We rent spraying equipment to farms and vineyards by the day. We need a folding electric multirotor crop sprayer that travels in a van, is flown by strangers and comes back dirty.

1. Volume: 120 a year. Works cost: at most €9,000 without batteries.
2. Tank 6 L, payload 6 kg.
3. Mass with batteries and an empty tank: at most 8.95 kg.
4. Folded, it stands by itself within 700 × 700 mm and 750 mm high. Open, it spans at most 2.1 m over the rotor tips, to land on our trailers. No tools for folding.
5. Spray at least 1.4 L/min at 3 bar.
6. Hover at least 8 minutes at full load.
7. If one motor stops with the tank full, the pilot must still be able to land it.
8. It survives touchdown at 1.2 m/s, full or empty.
9. It runs on our stock of 22.2 V, 10 Ah packs, 58 × 175 × 72 mm and 1.5 kg each, changed without tools.
10. Our accessories (up to 2 kg) clip on two 12 mm round bars, 160 mm between centres and at least 270 mm long, with 380 mm free below when the tank is off.
11. It carries our camera, obstacle radar and terrain radar. Our satellite receiver with compass, a 60 mm puck, sits at least 150 mm from power wiring in flight. Customers grab it: allow 20 N sideways.
12. IP43; crop chemicals and daily washing.
13. Blades, motors, nozzles and arms are what customers break. Our depot must change any one in 15 minutes with hand tools.
14. The maker is a light-equipment builder with welding, printing, sheet-metal, machining and routing shops, and suppliers of castings, forgings, plastics, springs, coatings and circuit boards. None of them works carbon fibre.

## Design

**What the machine must lift and survive**

8.95 kg plus 6 kg is 14.95 kg. I size lift and structure for 16.95 kg, a reserve of 2 kg for growth. That is 166 N, or 20.8 N a rotor with eight rotors. The other cases are a stopped motor, a 1.2 m/s touchdown and rough hands.

**Design decisions**

1. **Eight rotors, for the stopped motor.** Six rotors of 680 mm would fit in 2.1 m and sweep 2.2 m², against 1.5 m² for eight of 488 mm. But when one of six stops, balancing pitch, roll and yaw forces the opposite rotor to zero, and nothing is left to steer with on that side. With eight, the other seven balance at no more than about 30 N each, and each can give 39 N. The motors stand on a 1,350 mm circle, 517 mm apart, so the discs clear by 29 mm.

2. **Arms that hang down.** Folded sideways, a 500 mm arm pivoted 175 mm from the centre reaches √(175² + 500²) = 530 mm out, which makes over 1 m of width. So the arms swing down round the tank. The pivots stand 567 mm high, because an arm is 530 mm long to its bumper.

3. **Thrust closes the hinge.** The pivot lies below the tube, so lift presses the arm socket's flange on the hub block. At 39 N × 0.5 m = 19.5 N·m, the block takes at least 630 N at its top edge, 31 mm above the pivot. The spring latch carries only the arm's weight and opens by thumb. Disc springs give the pivot friction, so a hanging arm stays put.

4. **Thin 7075 tube.** Carbon is ruled out by the maker's means. A 25 × 0.5 mm arm tube has a section modulus of 231 mm³. At the socket's mouth it bears 39 × 460 / 231 = 78 MPa, against a yield of about 480. The price is dents: 0.5 mm won't forgive a dropped toolbox. A dented arm can buckle in flight, so the wall must grow until a dented tube holds full thrust on test; 1 mm adds 0.4 kg, past the reserve.

5. **A hub of two thin plates.** Two 1.2 mm 7075 sheets, 36 mm apart, are tied by eight hinge blocks, eight standoffs and two leg stays. One 2.4 mm plate would weigh the same as the pair and be far softer in bending.

6. **Direct-drive rotors.** Hover takes about 0.5 N·m at 3,800 rpm; the motor is rated at 0.6 and peaks at 0.9. Two 5 × 13 × 4 mm bearings carry the shaft. The propeller is screwed to the motor cap, so the shaft carries no torque. Blades fold on steel sleeves. At 5,200 rpm an 18 g blade pulls about 600 N, or 14 MPa across the 44 mm² beside its pivot hole.

7. **Two packs in parallel.** Hover needs 8 × 0.5 N·m × 398 rad/s = 1.6 kW at the shafts, about 1.9 kW from the packs. Eight minutes take 257 Wh, and one pack holds 222. Two hold 444. They slide in from the rear over ramped stops and are held by one strap. The filler leans 30° aft, clear of them.

8. **Legs and skids as the spring.** Both are 18 × 0.8 mm tube. Standing, a foot carries 41.6 N: 40 MPa in a leg at its socket and 43 MPa in a skid beside its tee. Where the feet can slide outward, their bending gives about 14 N/mm a foot; I take 16, or 64 N/mm in all. The peak is 1.2 × √(64,000 / 16.95) = 74 m/s², or 7.5 g, and 320 MPa in the skids. Landing empty is harder on the packs: 9.4 g.

9. **Tank under the centre, on the legs.** As it empties the trim hardly shifts, and its weight bypasses the battery bay. HDPE resists the chemicals. At 120 a year rotational moulding needs only a cheap mould, which serves the cost; a blow mould would not pay.

10. **Nozzles under four rotors.** Four flat-fan nozzles of 0.39 L/min give 1.6 L/min at 3 bar. That is 8 W of liquid power, and the pump's motor gives about 38 W. The lances sit under the rear arms in friction forks. They must be tipped 20° by hand before those arms fold, or they hit skid or ground; a label at each of those latches must tell strangers so.

11. **A folding mast for the compass.** Upright, the receiver's top stands 788 mm high, over the 750 limit, so the mast lies down for transport. A threaded sleeve locks it upright by hand.

12. **Open hub, covered electronics.** A sealed hub would trap wash water, so the hub drains through windows. The power board has its own roofed case, with silicone between the pack leads where they enter. The speed controllers are potted, and the motors are bought with their windings sealed in resin, because their vents are open.

**How the pieces are made**

- Hub plates, bay floor, bay front and propeller plates: laser-cut 7075. Camera and pump brackets and pod covers: 5052 sheet.
- Lightly loaded panels: routed phenolic laminate.
- Tubes and bay posts: sawn from stock; those with holes are drilled in jigs.
- Hinge blocks, sockets, pods, tees, stays and rail hangers: milled aluminium.
- Motor bases, caps, shafts and sleeves: turned.
- Blades: moulded in glass-filled nylon. At 960 of each hand a year two moulds pay.
- Leg and union clips, loom and hose guides, tank hangers and board case: printed nylon, without tooling, for the cost aim.
- Pack mat, pads and blade holders: laser-cut foam.

**Bought parts**

Motor stators and magnet rings, bearings, speed controllers, avionics, camera, radars, pump, flow meter, hoses, fittings, nozzles, caps, spin-weld tank inserts and stainless fasteners.

**Cables and hoses**

Each arm's loom crosses the open hinge and runs inside the tube, gripped at the pod, with slack for the fold. 12 mm hose feeds a manifold; four 8 mm lines, each of two hoses, run on to the lances. The pump unplugs under the hub, and the flow meter through a window in its floor, so the tank comes off without opening the hub.

**Order of assembly**

1. Fit the pack and pump sockets, hinge blocks, standoffs, board case and bay posts to the bottom plate; seal the pack leads into the case with neutral silicone.
2. Close the battery bay with radar, hangers and rails; add the camera.
3. Clamp up the legs on the bench, screw them on through the stays and slide in the skids.
4. Hang the tank with its pump and plumbing; load the packs.
5. Build the arms aside, balance the rotors, pin the arms in and plug in their looms.
6. Add side panels, top plate, mast and avionics; connect hoses; check rotor senses.

**Check against the brief**

- Volume: the processes suit 120 a year, but the milling hours for 960 each of hinge blocks, arm sockets and pods have to be worked out. Cost: not costed; printed nylon, sawn tube and the rotomoulded tank serve it, but every piece must be priced against the €9,000 before release.
- Tank: met, 6.4 L to the filler's lip against 6. Payload: 6 kg takes the machine to about 16.9 kg, which uses up the reserve; 1 mm arm tubes make it 17.3, so the structure must be worked out again and lift tested at the final weight.
- Mass: **missed**. I estimate 10.9 kg with looms and hoses, against 8.95. Even with one pack, too little for the hover, it weighs 9.4: will the buyer accept 10.9 and what the changes add?
- Folded size: met, about 630 × 570 × 650 mm against 700 × 700 × 750, with the receiver's lead 15 mm higher. Open span: met, 1,838 mm against 2,100. Folding: no tools, but the nozzles hang as little as 6 mm off the floor; the taller feet that touchdown calls for must raise them.
- Spray: 1.6 L/min by nozzle rating; to be tested.
- Hover: 0.8 × 444 Wh / 1.93 kW = 11 min; to be tested.
- Stopped motor: thrust suffices on paper, but 30 N takes 0.5 × 30 / 20.8 = 0.72 N·m, over the rated 0.6. How long the motors bear that heat has to be worked out against the descent; then to be tested in flight.
- Touchdown: **missed** on ground that grips the feet, which makes the legs stiffer and the blow harder; elsewhere to be tested. The inner leg-socket screws see about 1.5 kN each and yield near 2.2. The bay floor is estimated to yield near 11 g. With gripped feet only the skids give, about 34 N/mm a foot: 1.2 × √(136,000 / 10.9) = 134 m/s², or 14 g. Taller, softer feet must take the blow, sized by drop tests. None of the changes that these notes call for is in the model yet, and all must be before its release.
- Packs: met; side by side they take 118 mm of the 131 between the bay's rear posts, and strap and plugs open by hand.
- Accessory bars: met in size, 160 mm between centres and 305 mm long against 270, with 420 mm free under the hangers and the radar against 380. At touchdown their 2 kg load adds to the packs' on the bay floor; floor and hangers have to be worked out for both.
- Camera and radars: met, two at the nose and the terrain radar under arm M2. Compass: met, about 175 mm from power wiring against 150. Mast: to be tested. With 20 N on the receiver's middle the rod bears 251 MPa, against about 480. The foot reaches 14 mm past its screws toward the hub's centre, so a pull that way loads the two with 20 × 178 / 14 = 254 N; a reach of 4 mm would make it 890 N.
- IP43: **missed** for solids. A 1 mm wire enters the board case's 12 × 3 mm drains and the pod covers' 1.6 mm slots. Mesh finer than 1 mm would keep it out, but even a 1 mm hole can hold back 4 × 0.072 / (9,810 × 0.001) = 29 mm of still water, and the board's tray is only 6 mm deep. Drains and slots that stop the wire and still run dry have to be worked out and tested. Silicone closes the gaps between the pack leads, and resin covers the windings behind the motors' open vents; their heat needs a test. Water is to be tested.
- Chemicals and washing: to be tested.
- Repairs: blades, motors and nozzles to be timed. Arms: **missed**; a whole arm means lifting the top plate, with 48 screws. In the hinge block a clip that lets go from outside must replace each loom's tie, so that the loom, unplugged through the hub's floor, comes out with the arm at its pivot pin; reach and time to be tested.

design.py (build123d, millimetres) builds the pieces and their assembly, and ends with product, the parts list, where each made piece names the folder of its shop programs. Its other words: bodies: what moves as one, the first standing still; joins: how the copies of a body hold; joints: a tree, each at 0 in the pose drawn; stops: copies that meet at the end of a range; springs: their two ends; cables: drawn only; order: each copy with the way it comes from, and how far; show: about six seconds of the product at work; carries: the load of its use; yearly: how many are made in a year; spec: the ratings, loads, sizes and flows of such a product; drives: what moves each axis; tools: tool points with their payload; balances: it walks, flies, swims or balances. Part 1 of 4:

FILE: design.py
"""Folding eight-rotor crop sprayer with a 6 L tank, standing folded on its skids. The nose points to -y."""
import functools
import math

from build123d import *


# Arms. An arm's frame has its origin on the pivot, x along the arm and z up in flight.
ARMS, FIRST_ARM = 8, -112.5
HANG = (1.5, 1.5, 9, 8.5, 8.5, 6, 9.5, 2)  # degrees out from plumb, M1 to M8
SPRAY_ARMS, RADAR_ARM, FRONT_ARMS = (3, 4, 5, 6), 1, (0, 1)
PIVOT_R, PIVOT_Z, TUBE_UP, REACH = 175, 567, 15, 500
TUBE_D, TUBE_START, TUBE_WALL, LEG_WALL = 25, 8, 0.5, 0.8
SLEEVE_D, SLIP, SLIT, SAW_D = 28, 0.05, 1.2, 40

# Hub
PLATE, PANEL, THICK_PLATE, RADAR_PLATE = 1.2, 1, 3, 2
EDGE_BREAK = 0.3  # on the rims and windows of both hub plates, and on the mast's cup
HUB_LOW, HUB_HIGH, HUB_FLAT = 562, 598, 141  # between the plates; centre to a flat
PANEL_AT, PANEL_HALF, TAB_AT, TAB = 137.5, 37, 20, 12
STANDOFF_D, OUTER_POSTS_R, INNER_POSTS_R = 6, 130, 55
PETAL_FROM, PETAL_TO, PETAL_HALF = 38, 98, 22
BOARD, BOARD_T, BOARD_LIFT, BOARD_HOLES = (90, 148), 1.6, 6, (39, 21)
BOARD_X, BOARD_Y, CASE_GAP, CASE_WALL, CASE_HIGH = BOARD[0] / 2, BOARD[1] / 2, 0.3, 0.8, 19.5
CASE_INSET, CASE_LAP, EAVE, GUTTER, BOSS_D, DRAIN, DRAIN_AT = 1, 4, 3, 1.2, 7, (12, 3), (36, 70)
# Every socket opens sideways at the board's edge: its mouth, and the width and height of its plug
OUTLET_Y, XT60, XT30, OUTLET_HIGH = (41, 59), (15.8, 8.6), (10.4, 5.6), 10.1
BOARD_SOCKETS = {name: (at, (1.25 * pins + 3.3, 4.4)) for name, at, pins in (  # JST GH; unlike leads that reach the same edge differ in their number of pins
    ("camera", (-31, -BOARD_Y), 3), ("controller supply", (-20, -BOARD_Y), 5), ("controller outputs", (-5, -BOARD_Y), 10), ("controller inputs", (14, -BOARD_Y), 11),
    ("forward radar", (31, -BOARD_Y), 4), ("terrain radar", (BOARD_X, -8), 4), ("satellite receiver", (BOARD_X, 7), 6), ("flow meter", (35, BOARD_Y), 3), ("pump signal", (-BOARD_X, -9), 2))}
BOARD_SOCKETS["pump"] = ((-BOARD_X, 5), XT30)
PACK_WIRE, PACK_WIRE_X, PACK_PAD_Y, PACK_SLOT = 6, (13, 19.5), (40, 10), (13, 4.5)  # 8 AWG; plus, then minus
PACK_INLET, INLET_SCREW_X, INLET, INLET_FLANGE, INLET_PIN_X, PLUG_LENGTH = (24, 108), 18.5, (27, 12.5), 3, 6.5, 14  # QS8 panel sockets
TERRAIN_LEAD, RADAR_LEAD, METER_LEAD, CAMERA_LEAD, GROMMET_D, LEAD_HOLE, LEAD_D, PUMP_LEAD_D = (102, -74), (31, -89), (35, 88), (0, -111), 10, 12, 4, 5
PUMP_OUTLET, BARREL_D, BARREL, BARREL_PITCH, COUPLING_D, COUPLING, PUMP_PLUG = (-90, -75), 10, 7.5, 0.75, 8, 5.5, 32  # M8 connector to IEC 61076-2-104

# Hinge and latch
HINGE_HALF, HINGE_FACE, HINGE_BACK, KNUCKLE_HALF, KNUCKLE_R = 16, -5, -47, 10, 4.7
BLOCK_SCREWS = [(x, y) for x in (-9.5, -43) for y in (-12, 12)]
PIN_D, PIN_GRIP, BUSH_D, BUSH_FLANGE, BUSH_LENGTH = 4, 32, 6, 0.7, 7
LUG_FROM, THRUST_SLEEVE = KNUCKLE_HALF + BUSH_FLANGE, 5.9
DISC_D, DISC_BORE, DISC_T, DISC_FITTED = 8, 3.2, 0.5, 0.55  # 0.7 high when free
PIVOT_NUT_Y = LUG_FROM + THRUST_SLEEVE + 2 * DISC_FITTED
HOOK_BITE, HOOK_RAMP, HOOK_TIP = 0.8, 20, 6.2  # past the middle of the pin; degrees; from the pivot
LATCH_Z, LATCH_D, LATCH_TRAVEL, STEM_D, FLANGE_TOP, BUTTON_Z = 26, 3, 3.5, 5, 33, 45
LATCH_SEAT = LATCH_D - 0.02  # press fit of the m6 dowel
GUIDE_D, GUIDE_FLANGE, GUIDE_Z = 6.5, 1, (28.5, 40.5)  # the stem's bush
LOOM_D, LOOM_WAY, LOOM_Z = 7.5, 18, 14  # an XT60 plug passes the way
SADDLE_AT, LOOM_TIE, LOOM_WAVE, LINER_LENGTH = -34.4, 10, 6.5, 6
LOOM_AT_BOLT, LOOM_AT_PIN = 7, 6  # off the tube's axis
BUFFER_AT, BUFFER_D, BUFFER_T, BUFFER_RIB, SPUR, KEEL = 24, 10, 5, 4.5, (28, 8, 2.5), 3.2  # the spur's reach, root and tip
STOP_BOLT, STOP_HEAD_D, STOP_DOME = 12, 8, 10
SOCKET_END, CROSS_BOLT_X, SOCKET_FLAT, SOCKET_SCREW, SOCKET_RIB = 40, 22, 13.7, (35, -4), 5.5
SOCKET_SLIT, SOCKET_BACK, HOOK_Y, LATCH_ROOM = ((36, -13), (62, -13)), TUBE_START - 0.5, 5.3, 11.5

# Pod, with its origin on the rotor axis and the tube axis
POD_BACK, POD_TIP, POD_HALF, POD_HIGH, POD_SLEEVE, POD_ROOF, COVER = -50, 29, 21, 15, 28, 1.6, 0.6
POD_CHAMFERS, POD_SLIT, EAR_HALF, POD_WALL = (6.5, 9), 16, 4.5, 1.25
POD_SCREWS = [(-73, -18.3), (-73, 18.3)]
NOSE_SCREW_X, COVER_SCREW_Y = 21, 15.5
REAR_SCREWS, NOSE_SCREWS = ([(x, y) for y in (-COVER_SCREW_Y, COVER_SCREW_Y)] for x in (-44.5, NOSE_SCREW_X))
PHASE_HOLE_X, POD_WAY, POD_PIN_X, POD_PIN_D = -23.5, 23, -56, 3
ESC, ESC_AT, ESC_SCREWS, ESC_THREAD = (53, 26, 7.5), (-11.75, POD_HALF - POD_WALL, -1), [(-9.5, -6), (-9.5, 6)], 5

# Motor, with its origin on the pod's roof
MOTOR_D, MOTOR_TOP, MOTOR_PCD, PILOT_D, HUB_SCREW_Y = 60, 27, 25, 16, 9
STATOR_D, STATOR_BORE, STATOR_Z, STACK, YOKE_BORE, RING_TOP, CEILING = 52, 17, 8, 8, 57, 20, 22.5
SHAFT_D, BEARING_D, BEARING_W, BEARING_Z, CLIP_Z = 5, 13, 4, (-1.5, 16.5), -2.25
BEARING_SEAT, CLIP_GROOVE, POST_TOP = BEARING_D - 0.012, (CLIP_Z - 0.05, CLIP_Z + 0.7), BEARING_Z[1] + BEARING_W
SHAFT_END, BELL_SEAT, SHAFT_HEAD_D, SHAFT_HEAD, SHAFT_EDGE = -4, SHAFT_D + 0.03, 7, 2, 0.3
BELL_BOSS_D, BELL_LAND_D, BELL_LAND = 11, 7, 0.5
VENTS, VENT_R, SPOKE, BASE_FLANGE, SCALLOP_D, SCALLOP_AT = 6, (11, 27), 6, 4.5, 22, 20.7

# Propeller
BLADE_PIVOT, TOE_IN, SADDLE, ROOT, ROOT_D, WASHER, HUB_PLATE, BLADE_PITCH = 24, 3.6, 5, 4.5, 15, 1, 2.5, 190
BLADE_Z = MOTOR_TOP + SADDLE + WASHER + ROOT / 2
BLADE_EDGE, CAMBER, BLADE_GAP, WAVE_GAP = 0.9, 0.05, 0.75, 0.6  # room for the wave washer of a blade, and of a lance
ROOT_END, BLADE_DRAFT = 8, 1.5  # the flat root's reach from the pivot; degrees on the root and the lands
HUB_TOP = BLADE_Z + ROOT / 2 + WASHER + BLADE_GAP
# distance from the pivot, leading edge, trailing edge, thickness, share of the pitch angle
BLADE_ROWS = [(ROOT_END, ROOT_D / 2, -ROOT_D / 2, ROOT, 0), (28, 13.6, -17, 3.6, 0.6), (52, 16.7, -21, 3, 0.95), (76, 16.9, -20.2, 2.7, 1), (100, 16.2, -18.3, 2.55, 1),
              (124, 15, -16.1, 2.4, 1), (148, 13.4, -14, 2.15, 1), (172, 11.8, -12.1, 1.9, 1), (196, 10.2, -10.2, 1.7, 1), (220, 8.5, -8.5, 1.5, 1)]
HOLDER_T, HOLDER_AT, HOLDER_OFF = 10, (382, 360, 370, 327, 327, 327, 327, 368), 170

# Landing gear
LEG_D, LEG_LEAN, LEG_Y, LEG_LENGTH, LEG_SLEEVE, TEE_FLOOR = 18, 18.5, 42, 557, 21, 11
SKID_X, SKID_LENGTH, FOOT_D, FOOT_LENGTH, FOOT_END = 281, 512, 30, 42, 4
LEG_RIB, LEG_SCREW_X, TEE_SCREWS, LEG_SOCKET_SCREW, LEG_FLANGE = 4.5, 14.3, (20, 41), -36, -7.5
LEG_SOCKET_HOLES = [(x, y) for x in (-6.5, 6.5) for y in (-14.5, 14.5)]
TEE_SLIT, LEG_SOCKET_SLIT = ((-24, 27), (-24, 70)), ((24, -32), (24, -64))
STAY_LENGTH, STAY_HALF, STAY_WALL, STAY_FOOT, STAY_BAR, STAY_WEB, STAY_HOLE, STAY_HOLE_Y = 19, 9.5, 1.6, 3, 5, 1.5, 22, 15
STAY_TAPS = [(x, y) for x in (-5, 5) for y in (-LEG_Y, LEG_Y)]
UNDER_HUB = HUB_LOW - PLATE
LEG_RISE = (UNDER_HUB - FOOT_D / 2) / math.cos(math.radians(LEG_LEAN))

# Battery bay and rails
FLOOR_Z, FLOOR, POST, POST_AT, FRONT_SCREW_Z = 446, 1.5, 6, (68.5, 94.5), (466, 542)
BAY_TABS, BAY_HEIGHT = (-82, -25, 25, 82), UNDER_HUB - FLOOR_Z - FLOOR
BAY_SIDE_X, BAY_FRONT_Y = POST_AT[0] + POST / 2, -POST_AT[1] - POST / 2
PACK, STRAP_Y, STRAP_W, PAD_X, PAD_W = (58, 175, 72), 72, 20, 48, 20  # strap and pads
PACK_X, STOP_HIGH, STOP_HALF, STOP_SCREW = PACK[0] / 2 + 1, 8, 14, (8, 4)
MAT, FLOOR_WINDOW, FLOOR_WINDOWS = 1, 48, (2 * PACK_X, 56, 2, 3)
RAIL_D, RAIL_X, RAIL_Z, RAIL_FROM, RAIL_LENGTH, HANGER_Y = 12, 80, 436, -155, 305, 63
HANGER_SCREW_X, HANGER_LUG, HANGER_LUG_Z = 8.7, 4.6, -11.5

# Camera, radars and mast
CAMERA_AT, CAMERA_TILT, CAMERA_HALF, LAMP_X, BRACKET_T, BRACKET_Y, BRACKET_SCREW_X = (0, -139, 533), 10, 50, 34, 1.5, (-121, -101), 20
RADAR_AT, RADAR_TILT, RADAR, RADAR_SCREWS = (0, -133, 451), 14, (62, 58, 14), (18, 471)
TERRAIN_AT, TERRAIN_SCREWS, CLAMP_SCREW_Y, CLAMP_EAR, TIES_AT = 242, (40, 34), 17, 6, (73, 143)
MAST_AT, MAST_PIVOT, MAST_ROD, ROD_D, ROD_START, TONGUE, CUP, CUP_SOCKET = (136, 8), 15, 134, 5, 15, 4, 15, 8
MAST_SCREWS, ROD_WALL, TONGUE_HALF = [(-6, -22), (-6, 20)], 1, TONGUE / 2 - 0.03
MAST_HALF, MAST_FLANGE, FOOT_SCREWS = 5.5, 2.5, [(-6, -10), (-6, 10)]
LOCK_D, LOCK_FROM, LOCK_LENGTH, LOCK_TURNS = 12, 8, 21, 6  # M12
ROD_PIN_D, ROD_PIN_IN, ROD_PIN_LENGTH = 1.5, 4, 8
GPS_D, GPS_T, CUP_D, GPS_RECESS, GPS_SCREW_R = 60, 15, 42, 0.5, 14

# Tank and plumbing
TANK_HALF, TANK_FRONT, TANK_REAR, TANK_TOP, TANK_WALL, TANK_EDGE = 120, -132, 150, 400, 2.5, 8
CONE_FOOT, CONE_SLOPE, SUMP_R, SUMP_Z, DECK_Z, DECK_HALF, DECK_SLOPE = 244, 0.84, 42, 215, 392, 42, 22
CHIN_HALF, CHIN_Y, CHIN_Z, NICHE_HALF, NICHE_TOP = 47, -123, 292, 34, 346
RIDGE_HALF, RIDGE_BACK, RIDGE_EDGE = 42, -106, 10
SPOUT_R, SPOUT_Z, SPOUT_TILT, SPOUT_EDGE, DECK_END = 45, (331, 403), 30, 6, 72
FILLER_D, FILLER_HIGH, OUTLET_D, OUTLET_Z, NECK_THREAD = 60, 23, 45, 195, 14  # S60 x 6 and S45 x 4 canister necks
INSERT_D, INSERT_FLANGE, INSERT_THREAD = 9, 1.5, 9
LUG_Z, LUG_OFFSET, LUG_T, HANGER_T, CLIP_AT, LEG_TIE_AT = 384, -13, 8, 10, 378, 459
SPARE_X, OPEN_INSERT, PUMP_NUTS = 102, (74, -22), [(2, -109), (28, -109)]
PUMP_AT, PUMP_BACK, PUMP_SCREWS, PUMP_PLATE = (-31, -120, 209), 22, [(x, z) for x in (-13, 13) for z in (-11, 19)], 2
PUMP_LEAD_Z, HOSE_CLIP_X = 68, -66.5
ELBOW_X, ELBOW_LEG, ELBOW_SEAT, MAIN_HOSE, BRANCH_HOSE = (-101, 106), 27, 9, (12, 8), (8, 5)
METER_AT, METER_RISE, METER_HALF = (32, 112, 272), 40, 28
MANIFOLD_AT, MANIFOLD_FOOT, MANIFOLD_PAD = (74, 14, 412), 18, 3
MANIFOLD_PORTS, SUCTION_Z = (-21, -7, 7, 21), 184
LANCE_D, LANCE_BORE, LANCE_LENGTH, LANCE_THREAD, LANCE_PORT, NOZZLE_LENGTH = 14, 11, 137, 8, 36, 40
LANCE_BORE_END, LANCE_TONGUE, LANCE_CHEEKS, FORK_FOOT, STUD_THREAD = -LANCE_PORT - 4, 6, 28, 3, 5
LANCE_TONGUE_HALF, FORK_GAP = LANCE_TONGUE / 2 - 0.03, (-LANCE_TONGUE / 2, LANCE_TONGUE / 2 + WAVE_GAP)
LANCE_FOLD = 40  # the lances fold to clear the skids while the arms swing
UNION_AT, UNION_DROP, UNION_HALF, GUIDE_AT, GUIDE_DROP = 95, 22.5, 17, 346, 36

CUT = Mode.SUBTRACT
UP, DOWN, RIGHT, LEFT, AFT, FORE = (0, 0, 1), (0, 0, -1), (1, 0, 0), (-1, 0, 0), (0, 1, 0), (0, -1, 0)
SIDES = (1, -1)
PITCH = {2.5: 0.45, 3: 0.5, 4: 0.7, 5: 0.8, 12: 1.75}
CLEAR = {2.5: 2.9, 3: 3.4, 4: 4.5, 5: 5.5}


# ---------------------------------------------------------------- features

def seat(at, way=UP):
    return Plane(at, z_dir=way).location


def polar(r, angle):
    return r * math.cos(math.radians(angle)), r * math.sin(math.radians(angle))


def rod(at, way, d, length, mode=Mode.ADD):
    with Locations(seat(at, way)):
        Cylinder(d / 2, length, align=(Align.CENTER, Align.CENTER, Align.MIN), mode=mode)


def hole(at, way, d, depth):
    rod(at, way, d, depth, CUT)


def tapped(at, way, d, depth):
    """A blind thread, with the tap drill's run-out under it."""
    hole(at, way, d, depth)
    hole(at, way, d - PITCH[d], depth + 4 * PITCH[d])


def lead_in(at, way, d, size=0.4):
    with Locations(seat(at, way)):
        Cone(d / 2 + size, d / 2, size, align=(Align.CENTER, Align.CENTER, Align.MIN), mode=CUT)


def block(x, y, z, mode=Mode.ADD):
    with Locations((min(x), min(y), min(z))):
        Box(abs(x[1] - x[0]), abs(y[1] - y[0]), abs(z[1] - z[0]), align=Align.MIN, mode=mode)


def patch(u, v, r=0, mode=Mode.ADD):
    """A rectangle in a sketch, by its two ranges."""
    with Locations(((u[0] + u[1]) / 2, (v[0] + v[1]) / 2)):
        size = abs(u[1] - u[0]), abs(v[1] - v[0])
        RectangleRounded(*size, r, mode=mode) if r else Rectangle(*size, mode=mode)


def dots(points, d, mode=CUT):
    with Locations(*points):
        Circle(d / 2, mode=mode)


def outline(points, mode=Mode.ADD):
    turning = sum(a[0] * b[1] - a[1] * b[0] for a, b in zip(points, [*points[1:], points[0]]))
    Polygon(*(points if turning > 0 else points[::-1]), align=None, mode=mode)


def mirrored(half):
    return [*half, *((-u, v) for u, v in reversed(half))]


def turned(points):
    """A piece of revolution about z, from its (radius, z) section."""
    with BuildPart() as part:
        with BuildSketch(Plane.XZ):
            outline(points)
        revolve(axis=Axis.Z)
    return part.part


def tube(d, bore, length):
    with BuildPart() as part:
        with BuildSketch():
            Circle(d / 2)
            Circle(bore / 2, mode=CUT)
        extrude(amount=length)
    return part.part


def collar(plane, d, half, span, r):
    """A sleeve's section with its clamp rib along the plane's x, blended for the cutter."""
    with BuildSketch(plane) as section:
        Circle(d / 2)
        patch(span, (-half, half))
        fillet([v for v in section.vertices() if abs(math.hypot(v.X, v.Y) - d / 2) < 1e-4 and abs(abs(v.Y) - half) < 1e-4], r)
    return section.sketch


def saw_cut(path):
    """The slit that a slitting saw leaves in the plane y = 0."""
    (u0, v0), (u1, v1) = path
    with BuildSketch(Plane.XZ) as cut:
        SlotCenterPoint(((u0 + u1) / 2, (v0 + v1) / 2), (u1, v1), SAW_D)
    extrude(cut.sketch, amount=SLIT / 2, both=True, mode=CUT)


def pinch_holes(x, z, half, d):
    """Clearance on the -y side of a slit, thread on the other."""
    hole((x, 0, z), FORE, CLEAR[d], half + 1)
    hole((x, 0, z), AFT, d, half + 1)


def tab(u, v, reach):
    """A panel's tab on the edge at v, with a relief at each root for the router bit."""
    patch((u - TAB / 2, u + TAB / 2), (v, v + reach))
    for s in SIDES:
        with Locations((u + s * (TAB / 2 + 1.1), v)):
            Circle(1.1, mode=CUT)


def tab_slot(at, angle):
    with Locations(at):
        Rectangle(TAB + 0.3, PANEL + 0.2, rotation=angle, mode=CUT)


def leg_x(z):
    return SKID_X - (z - FOOT_D / 2) * math.tan(math.radians(LEG_LEAN))


def both_sides(at):
    return [(s * at[0], at[1]) for s in SIDES]


def corners(x, y):
    return [(a * x, b * y) for a in SIDES for b in SIDES]


AZIMUTH = [FIRST_ARM + k * 360 / ARMS for k in range(ARMS)]
FLATS = [a + 180 / ARMS for a in AZIMUTH]
OUTER_POSTS = [polar(OUTER_POSTS_R, a) for a in FLATS[1::2]]
INNER_POSTS = corners(*polar(INNER_POSTS_R, 180 / ARMS))
LEG_SCREWS = [(s * (leg_x(UNDER_HUB) + x), s * (leg + y)) for s in SIDES for leg in (-LEG_Y, LEG_Y) for x, y in LEG_SOCKET_HOLES]
STAYS = both_sides((leg_x(UNDER_HUB), 0))
STAY_SCREWS = [(at + x, y) for at, _ in STAYS for x, y in STAY_TAPS]
INLET_SCREWS = [(x + s * INLET_SCREW_X, y) for x, y in both_sides(PACK_INLET) for s in SIDES]
HANGER_SCREWS = [(x + s * HANGER_SCREW_X, y) for x, y in corners(RAIL_X, HANGER_Y) for s in SIDES]
BRACKET_SCREWS = [(s * BRACKET_SCREW_X, CAMERA_LEAD[1]) for s in SIDES]
MOTOR_SCREWS = [polar(MOTOR_PCD / 2, 45 + 90 * k) for k in range(4)]
OUTLETS = [(math.copysign(BOARD_X, x), math.copysign(OUTLET_Y[abs(y) > abs(x)], y)) for x, y in (polar(1, a) for a in AZIMUTH)]
STOP_SCREWS = [(x + s * STOP_SCREW[0], y) for x, y in both_sides((PACK_X, PACK[1] / 2 + STOP_SCREW[1])) for s in SIDES]
LOCK_TRAVEL = LOCK_TURNS * PITCH[LOCK_D]


# ---------------------------------------------------------------- hub

def hub_blank():
    with BuildSketch() as blank:
        rim = []
        for a, flat in zip(AZIMUTH, FLATS):
            rim += [Vector(PIVOT_R + HINGE_FACE, s * (HINGE_HALF + 1)).rotate(Axis.Z, a) for s in (-1, 1)]
            rim += [Vector(HUB_FLAT, s * PANEL_HALF).rotate(Axis.Z, flat) for s in (-1, 1)]
        outline([(p.X, p.Y) for p in rim])
        fillet(blank.vertices(), 3)
        dots([Vector(PIVOT_R + x, y).rotate(Axis.Z, a) for a in AZIMUTH for x, y in BLOCK_SCREWS] + OUTER_POSTS + INNER_POSTS, CLEAR[3])
        for flat in FLATS:
            for s in SIDES:
                tab_slot(Vector(PANEL_AT, s * TAB_AT).rotate(Axis.Z, flat), flat + 90)
    return blank.sketch


def make_top_plate():
    with BuildSketch() as petal:
        outline([(PETAL_FROM, -5), (PETAL_TO, -PETAL_HALF), (PETAL_TO, PETAL_HALF), (PETAL_FROM, 5)])
        fillet(petal.vertices().group_by(Axis.X)[1], 10)
        fillet(petal.vertices().group_by(Axis.X)[0], 4)
    with BuildPart() as plate:
        with BuildSketch():
            add(hub_blank())
            with PolarLocations(0, ARMS):
                add(petal.sketch, mode=CUT)
            dots([(MAST_AT[0] + x, MAST_AT[1] + y) for x, y in MAST_SCREWS + FOOT_SCREWS], CLEAR[3])
            dots(STAY_SCREWS, CLEAR[3])
        extrude(amount=PLATE)
    return plate.part


def make_bottom_plate():
    with BuildPart() as plate:
        with BuildSketch():
            add(hub_blank())
            dots(LEG_SCREWS + corners(*POST_AT) + corners(*BOARD_HOLES) + BRACKET_SCREWS + INLET_SCREWS, CLEAR[3])
            dots([CAMERA_LEAD, TERRAIN_LEAD], LEAD_HOLE)
            dots([PUMP_OUTLET], BARREL_D + 0.2)
            dots([polar(PIVOT_R - BUFFER_AT, a) for a in AZIMUTH], BUFFER_D + 0.6)
            with Locations(*both_sides(PACK_INLET)):
                RectangleRounded(INLET[0] + 0.6, INLET[1] + 0.6, 2.3, mode=CUT)
            with BuildSketch(mode=CUT) as windows:  # the hub drains through them, and a hand in the bay reaches the board's plugs
                Rectangle(132, 28)
                for s in SIDES:
                    patch((-62, 62), (s * 28, s * 76))
                    patch((-42, 42), (s * 76, s * 94))
                    patch((s * 78, s * 120), (-19, 19))
                fillet(windows.vertices(), 6)
            for s in SIDES:
                for y in BAY_TABS:
                    tab_slot((s * (BAY_SIDE_X + PANEL / 2), y), 90)
        extrude(amount=PLATE)
    return plate.part


def make_side_panel():
    high = HUB_HIGH - HUB_LOW
    with BuildPart() as panel:
        with BuildSketch():
            patch((-PANEL_HALF, PANEL_HALF), (0, high))
            for s in SIDES:
                tab(s * TAB_AT, 0, -PLATE)
                tab(s * TAB_AT, high, PLATE)
        extrude(amount=PANEL)
    return panel.part


def make_standoff():
    high, r = HUB_HIGH - HUB_LOW, STANDOFF_D / 2
    with BuildPart() as post:
        add(turned([(0, 0), (r - 0.3, 0), (r, 0.3), (r, high - 0.3), (r - 0.3, high), (0, high)]))
        tapped((0, 0, 0), UP, 3, 8)
        tapped((0, 0, high), DOWN, 3, 8)
    return post.part


def make_controller_plate():
    x, y = INNER_POSTS[0]
    with BuildPart() as plate:
        with BuildSketch() as shape:
            patch((-27, 27), (-44, 40))
            for s in SIDES:
                patch((-x - 10, x + 10), (s * y - 7, s * y + 7))
            fillet(shape.vertices(), 3)
            dots(INNER_POSTS, CLEAR[3])
            patch((-15, 17), (-33, 25), 6, CUT)  # lightening window
        extrude(amount=THICK_PLATE)
    return plate.part


def make_power_board():
    with BuildPart() as board:
        with BuildSketch():
            Rectangle(*BOARD)
            dots(corners(*BOARD_HOLES), 3.2)
            with Locations(*((0, y) for y in PACK_PAD_Y)):
                SlotOverall(*PACK_SLOT, mode=CUT)
        extrude(amount=BOARD_T)
    return board.part


def board_outline(beyond, mode=Mode.ADD):
    """The board's rectangle in a sketch, larger by so much all round."""
    Rectangle(*(size + 2 * beyond for size in BOARD), mode=mode)


def make_board_tray():
    """The board lies on its rim. Each corner drains through a window of the bottom plate, under a shelf that turns back spray from below."""
    with BuildPart() as tray:
        with BuildSketch():
            board_outline(-CASE_INSET)
        extrude(amount=BOARD_LIFT)
        with BuildSketch(Plane.XY.offset(CASE_WALL)):
            board_outline(-CASE_INSET - CASE_WALL)
        extrude(amount=BOARD_LIFT, mode=CUT)
        with BuildSketch():
            with Locations(*corners(*DRAIN_AT)):
                Rectangle(*DRAIN)
        extrude(amount=CASE_WALL, mode=CUT)
        for a, b in corners(1, 1):
            block((a * (DRAIN_AT[0] - DRAIN[0] / 2 - 3), a * (BOARD_X - CASE_INSET)), (b * (DRAIN_AT[1] - DRAIN[1] / 2 - 3), b * (BOARD_Y - CASE_INSET)), (2.8, 2.8 + CASE_WALL))
        with BuildSketch():
            for x, y in corners(*BOARD_HOLES):
                dots([(x, y)], BOSS_D, Mode.ADD)
                patch((x, math.copysign(BOARD_X - CASE_INSET, x)), (y - 1, y + 1))
        extrude(amount=BOARD_LIFT)
        for x, y in corners(*BOARD_HOLES):
            hole((x, y, 0), UP, CLEAR[3], BOARD_LIFT)
    return tray.part


def make_board_cover():
    """Its wall stands on the board behind the sockets' mouths, so every plug and latch lies outside."""
    top, skirt, eave = CASE_HIGH + CASE_WALL, CASE_GAP + CASE_WALL, EAVE - CASE_INSET
    wires = (PACK_WIRE_X[1] - PACK_WIRE_X[0] + PACK_WIRE, PACK_WIRE)
    sockets = [*BOARD_SOCKETS.values(), *((at, XT60) for at in OUTLETS)]
    windows = [(at, (size[0], OUTLET_HIGH) if size in (XT60, XT30) else size, CASE_GAP) for at, size in sockets]
    notches = [(at, wires, BOARD_T + CASE_LAP) for at in both_sides((sum(PACK_WIRE_X) / 2, BOARD_Y))]
    with BuildPart() as cover:
        for beyond, inside, z0, z1 in ((skirt, CASE_GAP, -BOARD_T - CASE_LAP, 0), (skirt, -CASE_INSET, 0, CASE_WALL), (-CASE_INSET, -CASE_INSET - CASE_WALL, 0, CASE_HIGH)):
            with BuildSketch(Plane.XY.offset(z0)):
                board_outline(beyond)
                board_outline(inside, CUT)
            extrude(amount=z1 - z0)
        with BuildSketch(Plane.XY.offset(CASE_HIGH)):
            board_outline(eave)
        extrude(amount=CASE_WALL)
        with BuildSketch(Plane.XY.offset(top)):
            board_outline(eave)
            board_outline(eave - CASE_WALL, CUT)
            dots(corners(BOARD_X + eave, BOARD_Y + eave), 10)
        extrude(amount=GUTTER)
        with BuildSketch():
            for x, y in corners(*BOARD_HOLES):
                dots([(x, y)], BOSS_D, Mode.ADD)
                patch((x, math.copysign(BOARD_X - CASE_INSET, x)), (y - 1, y + 1))
        extrude(amount=CASE_HIGH)
        for x, y in corners(*BOARD_HOLES):
            hole((x, y, 0), UP, 4, 8)
        for (x, y), (wide, high), under in windows + notches:
            with Locations(Pos(x, y, -under) * Rot(0, 0, 90 * (abs(x) == BOARD_X))):
                Box(wide + 2 * CASE_GAP, 4, under + high + CASE_GAP, align=(Align.CENTER, Align.CENTER, Align.MIN), mode=CUT)
    return cover.part


def make_pack_socket():
    """Its origin is on the panel's underside."""
    with BuildPart() as socket:
        with BuildSketch():
            SlotCenterToCenter(2 * INLET_SCREW_X + 1, 9)
            RectangleRounded(INLET[0] + 3, INLET[1] + 3, 3)
            dots(both_sides((INLET_SCREW_X, 0)), 3.2)
        extrude(amount=-INLET_FLANGE)
        with BuildSketch():
            RectangleRounded(*INLET, 2)
        extrude(amount=17)
        with BuildSketch(Plane.XY.offset(-INLET_FLANGE)):
            add(plug_nose())
        extrude(amount=10, mode=CUT)
    return socket.part


def plug_nose(tight=0):
    """Keyed by two cut corners."""
    with BuildSketch() as nose:
        Rectangle(INLET[0] - 2.5 + tight, INLET[1] - 2.5 + tight)
        chamfer(nose.vertices().group_by(Axis.X)[0], 2)
    return nose.sketch


def make_pack_plug():
    with BuildPart() as plug:
        extrude(plug_nose(0.04), amount=9.5)
        with BuildSketch():
            RectangleRounded(*INLET, 2)
        extrude(amount=-PLUG_LENGTH)
        for s in SIDES:  # each lead with its contact
            hole((s * INLET_PIN_X, 0, -PLUG_LENGTH), UP, PACK_WIRE + 0.4, 2 * PLUG_LENGTH)
    return plug.part


def make_pump_socket():
    """Its origin is under its flange, on the hub's floor."""
    with BuildPart() as socket:
        with BuildSketch():
            RegularPolygon(6, 6, major_radius=False)
        extrude(amount=2.5)
        rod((0, 0, 0), UP, 7, 6)
        rod((0, 0, 0), DOWN, BARREL_D, BARREL)
        hole((0, 0, -BARREL), UP, COUPLING_D, COUPLING + 1)
    return socket.part


def make_pump_plug():
    """Its origin is on the socket's mouth."""
    r, lead = COUPLING_D / 2, PUMP_LEAD_D / 2  # the lead with its contacts
    return turned([(lead, -COUPLING), (r, -COUPLING), (r, 0), (5, 0), (5, 9), (4.5, 9), (4.5, 22), (3.2, PUMP_PLUG), (lead, PUMP_PLUG)])


def make_module(size, sockets=()):
    """A boxed electronics unit; each socket is a recess (x range, y range, z range)."""
    with BuildPart() as box:
        with BuildSketch():
            RectangleRounded(size[0], size[1], 2)
        extrude(amount=size[2])
        chamfer(box.edges().group_by(Axis.Z)[-1], 0.8)
        for socket in sockets:
            block(*socket, CUT)
    return box.part


# ---------------------------------------------------------------- hinge and latch

def make_hinge_block():
    low, high = HUB_LOW - PIVOT_Z, HUB_HIGH - PIVOT_Z
    catch, throat, barb = LATCH_D / 2 + 0.15, LATCH_Z + LATCH_D / 2 + 0.15, LATCH_Z - HOOK_BITE
    ramp_top = barb + (HOOK_TIP - 2) * math.tan(math.radians(HOOK_RAMP))
    with BuildPart() as hinge:
        block((HINGE_BACK, HINGE_FACE), (-HINGE_HALF, HINGE_HALF), (low, high))
        with BuildSketch(Plane.XY.offset(low + BUFFER_RIB)):  # hollow between the four screw posts
            patch((HINGE_BACK + 1.5, HINGE_FACE - 2.5), (-8.8, 8.8), 4.2)
            patch((HINGE_BACK + 7.2, HINGE_FACE - 7.7), (-13.3, 13.3), 4.2)
        extrude(amount=high - low, mode=CUT)
        with BuildSketch(Plane.XY.offset(low)):  # the floor stands only as a rib, which backs the buffer or takes the stop bolt
            patch((HINGE_BACK + 1.5, -BUFFER_AT - BUFFER_D / 2), (-8.8, 8.8), 4.2)
            patch((HINGE_BACK + 7.2, -BUFFER_AT - BUFFER_D / 2), (-13.3, 13.3), 4.2)
            patch((BUFFER_D / 2 - BUFFER_AT, HINGE_FACE - 2.5), (-8.8, 8.8), 4.2)
        extrude(amount=BUFFER_RIB, mode=CUT)
        with BuildSketch(Plane.XZ):  # the rear posts stand only at their screws
            patch((HINGE_BACK - 5, HINGE_BACK + 8), (low + 11.5, high - 11.5), 3.2)
        extrude(amount=HINGE_HALF, both=True, mode=CUT)
        for s in SIDES:
            with BuildSketch(Plane.XZ.offset(s * HINGE_HALF)):  # side pockets
                for span in ((-37, -23), (-21, -7.5)):
                    patch(span, (low + 2.5, high - 2.5), 3.2)
            extrude(amount=-s * 1.5, mode=CUT)
            lug_from = LUG_FROM + 0.2 * (s < 0)  # the lug with the thrust sleeve stands clear of the bush
            with BuildSketch(Plane.XZ.offset(s * lug_from)):
                Circle(KNUCKLE_R)
                patch((HINGE_FACE, 0), (-KNUCKLE_R, KNUCKLE_R))
            extrude(amount=s * (HINGE_HALF - lug_from))
            with BuildSketch(Plane.XZ.offset(s * HOOK_Y)) as hook:  # its greased ramp pushes the latch pin down as the arm comes level
                outline([(HINGE_FACE, high), (HOOK_TIP - 1.5, high), (HOOK_TIP, high - 1.5), (HOOK_TIP, ramp_top), (2, barb), (catch, barb), (catch, throat), (HINGE_FACE, throat)])
                fillet([v for v in hook.vertices() if abs(v.X - catch) + abs(v.Y - throat) < 1e-4], LATCH_D / 2 + 0.05)
            extrude(amount=s * 6.5)
        for s, d in ((-1, PIN_D), (1, BUSH_D)):
            hole((0, s * HINGE_HALF, 0), (0, -s, 0), d, HINGE_HALF)
            lead_in((0, s * HINGE_HALF, 0), (0, -s, 0), d, 0.3)
        hole((HINGE_FACE, 0, TUBE_UP), LEFT, LOOM_WAY, HINGE_FACE - HINGE_BACK)
        lead_in((HINGE_FACE, 0, TUBE_UP), LEFT, LOOM_WAY, 1)
        hole((-BUFFER_AT, 0, low), UP, 4, BUFFER_RIB)
        for x, y in BLOCK_SCREWS:
            tapped((x, y, high), DOWN, 3, 8)
            tapped((x, y, low), UP, 3, 8)
    return hinge.part


def make_arm_socket():
    back, lug_r = SOCKET_BACK, 3.7
    x, z = SOCKET_SCREW
    face, (reach, root, tip) = HUB_LOW - PIVOT_Z - BUFFER_T, SPUR
    with BuildPart() as socket:
        extrude(collar(Plane((back, 0, TUBE_UP), x_dir=DOWN, z_dir=RIGHT), SLEEVE_D, SOCKET_RIB, (0, TUBE_UP + reach), 4.2), amount=SOCKET_END - back)
        for s in SIDES:  # flats for the cross bolt
            block((back, SOCKET_END), (s * SOCKET_FLAT, s * HINGE_HALF), (0, FLANGE_TOP), CUT)
        with BuildSketch(Plane.XZ) as under:  # the keel tapers to the clamp lug; its spur meets the buffer or the stop bolt when the arm hangs
            outline([(back - 2, -KEEL), (-face, -KEEL), (-face, -reach), (tip - face, -reach), (root - face, -KEEL), (x - lug_r, 0.3), (x - lug_r, z), (x + lug_r, z), (x + lug_r, 0.3),
                     (SOCKET_END + 3, 0.3), (SOCKET_END + 3, -reach - 2), (back - 2, -reach - 2)])
            fillet([v for v in under.vertices() if min(abs(v.Y - 0.3), abs(v.Y + KEEL)) < 1e-4 and back < v.X < SOCKET_END], 1.6)
            dots([SOCKET_SCREW], 2 * lug_r)
        extrude(amount=HINGE_HALF, both=True, mode=CUT)
        block((HINGE_FACE, back), (-HINGE_HALF, HINGE_HALF), (KNUCKLE_R + 0.7, FLANGE_TOP))  # the flange carries the thrust
        with BuildSketch(Plane.XZ):  # the knuckle stays clear of the block while the buffer gives
            Circle(KNUCKLE_R)
            outline([(-KNUCKLE_R, 0), (0, -KEEL), (back, -KEEL), (back, 6), (-KNUCKLE_R, 6)])
        extrude(amount=KNUCKLE_HALF, both=True)
        with BuildSketch(Plane.YZ.offset(HINGE_FACE)):  # room for the latch pin and the hooks
            patch((-12.3, 12.3), (LATCH_Z - LATCH_TRAVEL - 2, GUIDE_Z[0]), 1.6)
            for s in SIDES:
                patch((s * (HOOK_Y - 0.5), s * 12.3), (LATCH_Z, FLANGE_TOP + 1))
        extrude(amount=LATCH_ROOM, mode=CUT)
        with BuildSketch(Plane.XZ):  # the slot's ends stop the latch
            with Locations((0, LATCH_Z - LATCH_TRAVEL / 2)):
                SlotOverall(LATCH_TRAVEL + LATCH_D + 0.04, LATCH_D + 0.2, rotation=90)
        extrude(amount=HINGE_HALF, both=True, mode=CUT)
        hole((0, 0, FLANGE_TOP), DOWN, GUIDE_D, 6)
        hole((SOCKET_END, 0, TUBE_UP), LEFT, TUBE_D + SLIP, SOCKET_END - TUBE_START)
        lead_in((SOCKET_END, 0, TUBE_UP), LEFT, TUBE_D + SLIP)
        hole((HINGE_FACE, 0, TUBE_UP - 1), RIGHT, LOOM_WAY, 14)
        lead_in((HINGE_FACE, 0, TUBE_UP - 1), RIGHT, LOOM_WAY, 1)
        hole((0, -KNUCKLE_HALF, 0), AFT, BUSH_D, 2 * KNUCKLE_HALF)
        hole((CROSS_BOLT_X, -HINGE_HALF, TUBE_UP), AFT, 3.2, 2 * HINGE_HALF)
        saw_cut(SOCKET_SLIT)
        pinch_holes(x, z, SOCKET_RIB, 3)
    return socket.part


def make_pivot_bush():
    r, bore, rim = BUSH_D / 2 + 0.015, PIN_D / 2, 4.75
    return turned([(bore, BUSH_FLANGE), (rim, BUSH_FLANGE), (rim, 0), (r, 0), (r, 0.3 - BUSH_LENGTH), (r - 0.2, -BUSH_LENGTH), (bore, -BUSH_LENGTH)])


def make_thrust_sleeve():
    """Slides in its lug, so the nut presses the knuckle on the other lug without bending either."""
    r = BUSH_D / 2 - 0.03
    return turned([(PIN_D / 2, 0), (r - 0.2, 0), (r, 0.2), (r, THRUST_SLEEVE), (PIN_D / 2, THRUST_SLEEVE)])


def make_pivot_pin():
    """A shoulder screw. Its shoulder ends inside the thrust sleeve, so the disc springs under the nut set the hinge's friction."""
    r, end = PIN_D / 2 - 0.02, -PIN_GRIP - 7
    with BuildPart() as pin:
        add(turned([(0, 3), (3.1, 3), (3.5, 2.6), (3.5, 0), (r, 0), (r, 0.3 - PIN_GRIP), (r - 0.3, -PIN_GRIP), (1.5, -PIN_GRIP), (1.5, end + 0.4), (1.1, end), (0, end)]))
        with BuildSketch(Plane.XY.offset(3)):
            RegularPolygon(1.25, 6, major_radius=False)
        extrude(amount=-2, mode=CUT)
    return pin.part


def make_disc_spring():
    """A pair presses with 350 N, for 0.43 N m of friction, and follows 0.3 of wear."""
    r, bore, cone = DISC_D / 2, DISC_BORE / 2, DISC_FITTED - DISC_T
    return turned([(bore, 0), (r, cone), (r, DISC_FITTED), (bore, DISC_T)])


def make_latch_button():
    r, head = STEM_D / 2 - 0.05, BUTTON_Z - LATCH_Z
    with BuildPart() as button:
        add(turned([(0, -3), (r - 0.4, -3), (r, -2.6), (r, head), (5, head), (5, head + 2), (4.5, head + 2.5), (0, head + 2.5)]))
        hole((0, -3, 0), AFT, LATCH_SEAT, 6)
    return button.part


def make_latch_guide():
    """Pressed into the socket, it reaches up inside the spring and guides the stem over its whole length."""
    r, bore, (low, top) = GUIDE_D / 2 + 0.02, STEM_D / 2, (z - FLANGE_TOP for z in GUIDE_Z)
    return turned([(bore, low), (r - 0.2, low), (r, low + 0.3), (r, 0), (4.5, 0), (4.5, GUIDE_FLANGE), (r, GUIDE_FLANGE), (r, top - 0.3), (r - 0.2, top), (bore, top)])


SPRING_D, SPRING_WIRE, SPRING_FREE, SPRING_SEAT = 8.5, 0.7, 17, FLANGE_TOP + GUIDE_FLANGE


def make_latch_spring():
    return tube(SPRING_D, SPRING_D - 2 * SPRING_WIRE, BUTTON_Z - SPRING_SEAT)


def make_fold_buffer():
    return turned([(0, 0), (BUFFER_D / 2, 0), (0.42 * BUFFER_D, -BUFFER_T), (0, -BUFFER_T)])


def make_stop_bolt():
    """Set and locked where a spray arm is to hang, so that the nozzles stay apart. Its origin is under the domed head."""
    with BuildPart() as bolt:
        with Locations((0, 0, BUFFER_T - STOP_DOME)):
            Sphere(STOP_DOME)
        rod((0, 0, 0), UP, STOP_HEAD_D, BUFFER_T, Mode.INTERSECT)
        rod((0, 0, 0), DOWN, 4, STOP_BOLT)
        with BuildSketch(Plane.XY.offset(-STOP_BOLT)):
            RegularPolygon(1, 6, major_radius=False)
        extrude(amount=2, mode=CUT)
    return bolt.part


SADDLE_HIGH = PIVOT_Z + LOOM_Z - LOOM_D / 2 - HUB_LOW
TIE_Z = SADDLE_HIGH + LOOM_D - LOOM_TIE / 2


def make_loom_saddle():
    """Stands on the bottom plate inside a hinge block."""
    with BuildPart() as saddle:
        block((-5, 5), (-3, 3), (0, SADDLE_HIGH))
        with BuildSketch(Plane.YZ):
            patch((-3, 3), (0, TIE_Z))
            dots([(0, TIE_Z)], LOOM_TIE)
        extrude(amount=3, both=True, mode=CUT)
        block((-5, 5), (-8, 8), (0, 1))
    return saddle.part


def loom_liner(bore, off, pin, depth):
    """Lies in an arm tube. It sleeves the pin that crosses it along y, and holds the loom off it, on the side of +x.
    The loom is laid in by the slot."""
    r, half, wall, slot = TUBE_D / 2 - TUBE_WALL - 0.1, LINER_LENGTH / 2, 1, 3
    with BuildPart() as liner:
        with BuildSketch(Plane.XY.offset(-half)):
            Circle(r)
            Circle(r - wall, mode=CUT)
            dots([(off, 0)], bore + 2 * wall, Mode.ADD)
            patch((0, r), (-slot - wall, slot + wall))
        extrude(amount=LINER_LENGTH)
        rod((0, -r, 0), AFT, pin + 2, 2 * r)
        block((-r, wall - r), (-2, 2), (0, depth))
        rod((0, 0, -half), UP, 2 * r, half + depth, Mode.INTERSECT)
        hole((0, -r, 0), AFT, pin + 0.3, 2 * r)
        hole((off, 0, -half), UP, bore, LINER_LENGTH)
        block((off, r), (-slot, slot), (-half, half), CUT)
    return liner.part


def make_loom_guide():
    """At the cross bolt. The loom slides in it, and draws the 20 that a fold takes from its slack in the tube."""
    return loom_liner(LOOM_D + 1.5, LOOM_AT_BOLT, 3, CROSS_BOLT_X - TUBE_START)


def make_loom_grip():
    """At the pod's pin. It pinches the loom, so that no fold pulls at the speed controller."""
    return loom_liner(LOOM_D - 0.5, LOOM_AT_PIN, POD_PIN_D, POD_BACK - POD_PIN_X)


def make_bolt_cap():
    with BuildPart() as cap:
        rod((0, 0, 0), UP, 13, 11)
        fillet(cap.edges().group_by(Axis.Z)[-1], 5)
        with BuildSketch():
            RegularPolygon(2.8, 6, major_radius=False)
        extrude(amount=4, mode=CUT)
        hole((0, 0, 0), UP, 4, 8.5)
    return cap.part


TUBE_LENGTH, TUBE_PIN_AT = REACH + POD_BACK - TUBE_START, REACH + POD_PIN_X - TUBE_START


def make_arm_tube():
    with BuildPart() as arm:
        add(tube(TUBE_D, TUBE_D - 2 * TUBE_WALL, TUBE_LENGTH))
        hole((0, -TUBE_D, CROSS_BOLT_X - TUBE_START), AFT, 3.2, 2 * TUBE_D)
        hole((-TUBE_D, 0, TUBE_PIN_AT), RIGHT, POD_PIN_D, 2 * TUBE_D)
    return arm.part


# ---------------------------------------------------------------- pod and motor

def pod_plan():
    a, b = POD_CHAMFERS
    half = [(POD_BACK, POD_HALF - a), (POD_BACK + a, POD_HALF), (POD_TIP - b, POD_HALF), (POD_TIP, POD_HALF - b)]
    return half + [(x, -y) for x, y in reversed(half)]


POD_GROOVES = [((x, x + 19), z) for x in (-31, -7) for z in (-8, -4, 0, 4, 8)]

def make_motor_pod():
    end = POD_BACK - POD_SLEEVE
    with BuildPart() as pod:
        extrude(collar(Plane.YZ.offset(end), SLEEVE_D, EAR_HALF, (-POD_HALF, POD_HALF), 3.2), amount=POD_SLEEVE)
        for s in SIDES:  # the ears stand only at the mouth
            block((end + 10, POD_BACK), (s * SLEEVE_D / 2, s * POD_HALF), (-POD_HIGH, POD_HIGH), CUT)
        with BuildSketch():
            outline(pod_plan())
        extrude(amount=POD_HIGH, both=True)
        with BuildSketch(Plane.XY.offset(-POD_HIGH)):  # room for the speed controller
            patch((POD_BACK + 1.4, POD_TIP - 1.2), (-12.9, 12.9), 3.2)
            patch((POD_BACK + 8.1, POD_TIP - 10.6), (POD_WALL - POD_HALF, POD_HALF - POD_WALL), 3.2)
        extrude(amount=2 * POD_HIGH - POD_ROOF, mode=CUT)
        for s in SIDES:
            with BuildSketch(Plane.XZ.offset(s * POD_HALF)):  # cooling grooves
                for (x0, x1), z in POD_GROOVES:
                    with Locations(((x0 + x1) / 2, z)):
                        SlotOverall(x1 - x0, 2)
            extrude(amount=-s * 0.45, mode=CUT)
        hole((end, 0, 0), RIGHT, TUBE_D + SLIP, POD_SLEEVE)
        lead_in((end, 0, 0), RIGHT, TUBE_D + SLIP)
        hole((POD_BACK, 0, 0), RIGHT, POD_WAY, 4)
        hole((POD_PIN_X, 0, POD_HIGH), DOWN, POD_PIN_D, 2 * POD_HIGH)  # the pin sets the rotor's axis upright
        block((end, end + POD_SLIT), (-POD_HALF, POD_HALF), (-SLIT / 2, SLIT / 2), CUT)
        for x, y in POD_SCREWS:
            hole((x, y, 0), UP, CLEAR[2.5], EAR_HALF + 1)
            hole((x, y, 0), DOWN, 2.5, EAR_HALF + 1)
        for x, y in REAR_SCREWS + NOSE_SCREWS:
            tapped((x, y, -POD_HIGH), UP, 2.5, 7.5)
        for (x, y), d in [((0, 0), PILOT_D), ((PHASE_HOLE_X, 0), GROMMET_D), *((p, CLEAR[3]) for p in MOTOR_SCREWS)]:
            hole((x, y, POD_HIGH), DOWN, d, POD_ROOF)
        for x, z in ESC_SCREWS:
            hole((x, POD_HALF, z), FORE, CLEAR[2.5], POD_WALL)
    return pod.part


def make_pod_cover():
    with BuildPart() as cover:
        with BuildSketch():
            outline(pod_plan())
            dots(REAR_SCREWS + NOSE_SCREWS, CLEAR[2.5])
            with Locations((-3, 0)), GridLocations(4, 0, 4, 1):
                SlotOverall(20, 1.6, rotation=90, mode=CUT)
        extrude(amount=COVER)
    return cover.part


def make_pod_bumper():
    y, run, t = POD_HALF - POD_CHAMFERS[1], POD_CHAMFERS[1], 1.2
    with BuildPart() as bumper:
        with BuildSketch():
            half = [(0, y), (-run, y + run), (-run - 6, y + run), (-run - 6, y + run + t), (-run + t / 2, y + run + t), (t, y + t / 2)]
            outline(half + [(u, -v) for u, v in reversed(half)])
        extrude(amount=POD_HIGH - 1, both=True)
    return bumper.part


ESC_TAPS = [(x - ESC_AT[0], z - ESC_AT[2], 0) for x, z in ESC_SCREWS]


def make_speed_controller():
    """Its heat plate is screwed, on thermal paste, to the pod's grooved wall in the rotor's wash. It stands clear of the motor's screws, and its leads plug on."""
    with BuildPart() as controller:
        add(make_module(ESC))
        for at in ESC_TAPS:
            hole(at, UP, 2.5, ESC_THREAD)
    return controller.part


def make_motor_base():
    seat_r, post, top = BEARING_SEAT / 2, STATOR_BORE / 2 - 0.02, POST_TOP
    pilot, low = PILOT_D / 2 - 0.03, BEARING_Z[0] + BEARING_W
    with BuildPart() as base:
        add(turned([(seat_r + 0.3, -1.5), (pilot - 0.3, -1.5), (pilot, -1.2), (pilot, 0), (16, 0), (16, BASE_FLANGE), (9.5, BASE_FLANGE), (9.5, STATOR_Z), (post, STATOR_Z), (post, top - 0.4), (post - 0.4, top),
                    (seat_r + 0.3, top), (seat_r, top - 0.3), (seat_r, BEARING_Z[1]), (5.75, BEARING_Z[1]), (5.75, low), (seat_r, low), (seat_r, -1.2)]))
        for x, y in MOTOR_SCREWS:
            hole((x, y, 0), UP, 3, BASE_FLANGE)
        for k in range(len(MOTOR_SCREWS)):  # the flange stands only at its screws
            hole((*polar(SCALLOP_AT, 90 * k), 0), UP, SCALLOP_D, BASE_FLANGE)
    return base.part


def make_stator():
    with BuildPart() as stator:
        with BuildSketch():
            Circle(STATOR_D / 2)
            Circle(STATOR_BORE / 2, mode=CUT)
        extrude(amount=STACK)
        with BuildSketch(Plane.XY.offset(-2.5)):  # 24 coils
            with PolarLocations(0, 24):
                outline([(14, -1.4), (24, -2.6), (24, 2.6), (14, 1.4)])
        extrude(amount=STACK + 5)
    return stator.part


def make_magnet_ring():
    r, yoke, gap = MOTOR_D / 2, YOKE_BORE / 2, STATOR_D / 2 + 0.3
    return turned([(yoke, 5), (r, 5), (r, RING_TOP), (yoke, RING_TOP), (yoke, STATOR_Z + STACK + 1), (gap, STATOR_Z + STACK + 1), (gap, STATOR_Z - 1), (yoke, STATOR_Z - 1)])


def make_motor_cap():
    r, spigot = MOTOR_D / 2, YOKE_BORE / 2 - 0.03
    with BuildPart() as cap:
        add(turned([(0, CEILING), (27.2, CEILING), (27.2, RING_TOP - 2), (spigot - 0.3, RING_TOP - 2), (spigot, RING_TOP - 1.7), (spigot, RING_TOP), (r, RING_TOP), (r, CEILING),
                    (r - 1, CEILING + 1), (17, CEILING + 1.3), (12.5, MOTOR_TOP), (0, MOTOR_TOP)]))
        for d, z in ((BELL_BOSS_D, POST_TOP + BELL_LAND), (BELL_LAND_D, POST_TOP)):  # the boss stands on the upper bearing's inner ring only
            with BuildSketch(Plane.XY.offset(z)):
                Circle(d / 2)
            extrude(amount=CEILING - z)
        hole((0, 0, POST_TOP), UP, SHAFT_D, MOTOR_TOP - POST_TOP)
        lead_in((0, 0, MOTOR_TOP), DOWN, SHAFT_D, SHAFT_EDGE)
        for s in SIDES:
            hole((0, s * HUB_SCREW_Y, CEILING), UP, 3, MOTOR_TOP - CEILING)
        with BuildSketch(Plane.XY.offset(CEILING)) as vents:  # they cool the windings
            Circle(VENT_R[1])
            Circle(VENT_R[0], mode=CUT)
            with PolarLocations(MOTOR_D / 4, VENTS, start_angle=90):
                Rectangle(MOTOR_D / 2, SPOKE, mode=CUT)
            fillet(vents.vertices(), 2.2)
        extrude(amount=MOTOR_TOP - CEILING, mode=CUT)
    return cap.part


def make_motor_shaft():
    """Hardened and ground. Thrust pulls the bell against its head, which also centres the propeller."""
    r, seat_r, head_r, top, groove = SHAFT_D / 2, BELL_SEAT / 2, SHAFT_HEAD_D / 2, MOTOR_TOP + SHAFT_HEAD, CLIP_GROOVE
    with BuildPart() as shaft:
        add(turned([(0, SHAFT_END), (r - SHAFT_EDGE, SHAFT_END), (r, SHAFT_END + SHAFT_EDGE), (r, groove[0]), (2, groove[0]), (2, groove[1]), (r, groove[1]), (r, POST_TOP), (seat_r, POST_TOP),
                    (seat_r, MOTOR_TOP), (head_r, MOTOR_TOP), (head_r, top - SHAFT_EDGE), (head_r - SHAFT_EDGE, top), (0, top)]))
        under_head = shaft.edges().filter_by(GeomType.CIRCLE).filter_by_position(Axis.Z, MOTOR_TOP - 0.1, MOTOR_TOP + 0.1)
        fillet(under_head.sort_by(SortBy.RADIUS)[0], SHAFT_EDGE)
    return shaft.part


# ---------------------------------------------------------------- propeller

def make_prop_saddle():
    high = HUB_TOP - MOTOR_TOP
    with BuildPart() as saddle:
        with BuildSketch():
            SlotCenterToCenter(2 * BLADE_PIVOT, 11, rotation=90)
        extrude(amount=SADDLE)
        with BuildSketch():
            SlotCenterToCenter(2 * HUB_SCREW_Y, 8, rotation=90)
        extrude(amount=high)
        hole((0, 0, 0), UP, SHAFT_D + 0.1, high)
        hole((0, 0, 0), UP, SHAFT_HEAD_D + 0.1, SHAFT_HEAD + 0.2)  # seat for the shaft's head
        for s in SIDES:
            hole((0, s * HUB_SCREW_Y, 0), UP, CLEAR[3], high)
            hole((0, s * BLADE_PIVOT, 0), UP, 3, SADDLE)
    return saddle.part


def make_prop_plate():
    with BuildPart() as plate:
        with BuildSketch():
            SlotCenterToCenter(2 * BLADE_PIVOT, ROOT_D, rotation=90)
            dots([(0, s * y) for s in SIDES for y in (HUB_SCREW_Y, BLADE_PIVOT)], 3.2)
            dots([(0, 0)], 7)
            for s in SIDES:
                with Locations((0, s * (HUB_SCREW_Y + BLADE_PIVOT) / 2)):
                    SlotOverall(9.5, 5, mode=CUT)
        extrude(amount=HUB_PLATE)
    return plate.part


def make_blade_sleeve():
    """The screw clamps it solid between saddle and plate; a wave washer gives the blade its friction."""
    return tube(5, 3.2, HUB_TOP - MOTOR_TOP - SADDLE)


def blade_slope(s, share):
    return share * BLADE_PITCH / (2 * math.pi * (s + BLADE_PIVOT))


def blade_section(s, lead, trail, thick, share, hand):
    """A cambered section on its chord line, with a drafted land at each edge. Toward the root the lands grow, until the section is the root's own."""
    slope, camber, land = blade_slope(s, share), CAMBER * (lead - trail) * share, BLADE_EDGE + (ROOT - BLADE_EDGE) * (1 - share) ** 2
    inset = land / 2 * math.tan(math.radians(BLADE_DRAFT))

    def skin(way):
        points = []
        for f in (0, 0.08, 0.3, 0.55, 0.8, 1):
            y = lead - inset + (trail - lead + 2 * inset) * f
            swell = math.sin(math.pi * f ** 0.6)
            points.append(Vector(s, hand * y, slope * y + camber * 4 * f * (1 - f) + way * (land + (thick - land) * swell) / 2))
        return points

    top, bottom = skin(1), skin(-1)
    nose, tail = (Vector(s, hand * y, slope * y) for y in (lead, trail))
    steps = [0, 0.1, 0.32, 0.56, 0.8, 1]
    return Wire([Edge.make_spline(top, parameters=steps), Edge.make_line(top[-1], tail), Edge.make_line(tail, bottom[-1]),
                 Edge.make_spline(bottom[::-1], parameters=[1 - f for f in steps[::-1]]), Edge.make_line(bottom[0], nose), Edge.make_line(nose, top[0])])


def make_blade(hand):
    """hand 1 turns anticlockwise from above; blades are paired by weight, and each rotor is balanced."""
    with BuildPart() as blade:
        with BuildSketch():  # the root keeps its width and thickness out to the shank, and meets it without a step
            SlotCenterPoint((ROOT_END, 0), (0, 0), ROOT_D)
        extrude(amount=ROOT / 2, both=True, taper=BLADE_DRAFT)
        split(bisect_by=Plane.YZ.offset(ROOT_END), keep=Keep.BOTTOM)
        add(Solid.make_loft([blade_section(*row, hand) for row in BLADE_ROWS]))
        hole((0, 0, -ROOT), UP, 5.2, 2 * ROOT)
    return blade.part


def make_left_blade():
    return make_blade(1)


def make_right_blade():
    return make_blade(-1)


def make_blade_holder():
    """Firm closed-cell EVA, whose jaws close behind the tube and are squeezed 1.2 a side."""
    level = POD_HIGH + BLADE_Z
    with BuildPart() as holder:
        with BuildSketch() as shape:
            outline(mirrored([(20, -16), (27, 6), (40, level - 8), (40, level + 12)]))
            fillet(shape.vertices(), 4)
            Circle(TUBE_D / 2 - 1.2, mode=CUT)
            outline(mirrored([(8.5, 0), (8.5, -12), (12, -17)]), CUT)
            patch((-33, 33), (level - 4.5, level + 4.5), 2, CUT)
        extrude(amount=HOLDER_T)
    return holder.part


# ---------------------------------------------------------------- landing gear

def make_leg():
    return tube(LEG_D, LEG_D - 2 * LEG_WALL, LEG_LENGTH)


def make_skid():
    return tube(LEG_D, LEG_D - 2 * LEG_WALL, SKID_LENGTH)


HUB_NORMAL = Vector(math.sin(math.radians(LEG_LEAN)), 0, math.cos(math.radians(LEG_LEAN)))  # as a leg sees it
LEG_SOCKET_TAPS = [Vector(x * HUB_NORMAL.Z, y, -x * HUB_NORMAL.X) for x, y in LEG_SOCKET_HOLES]
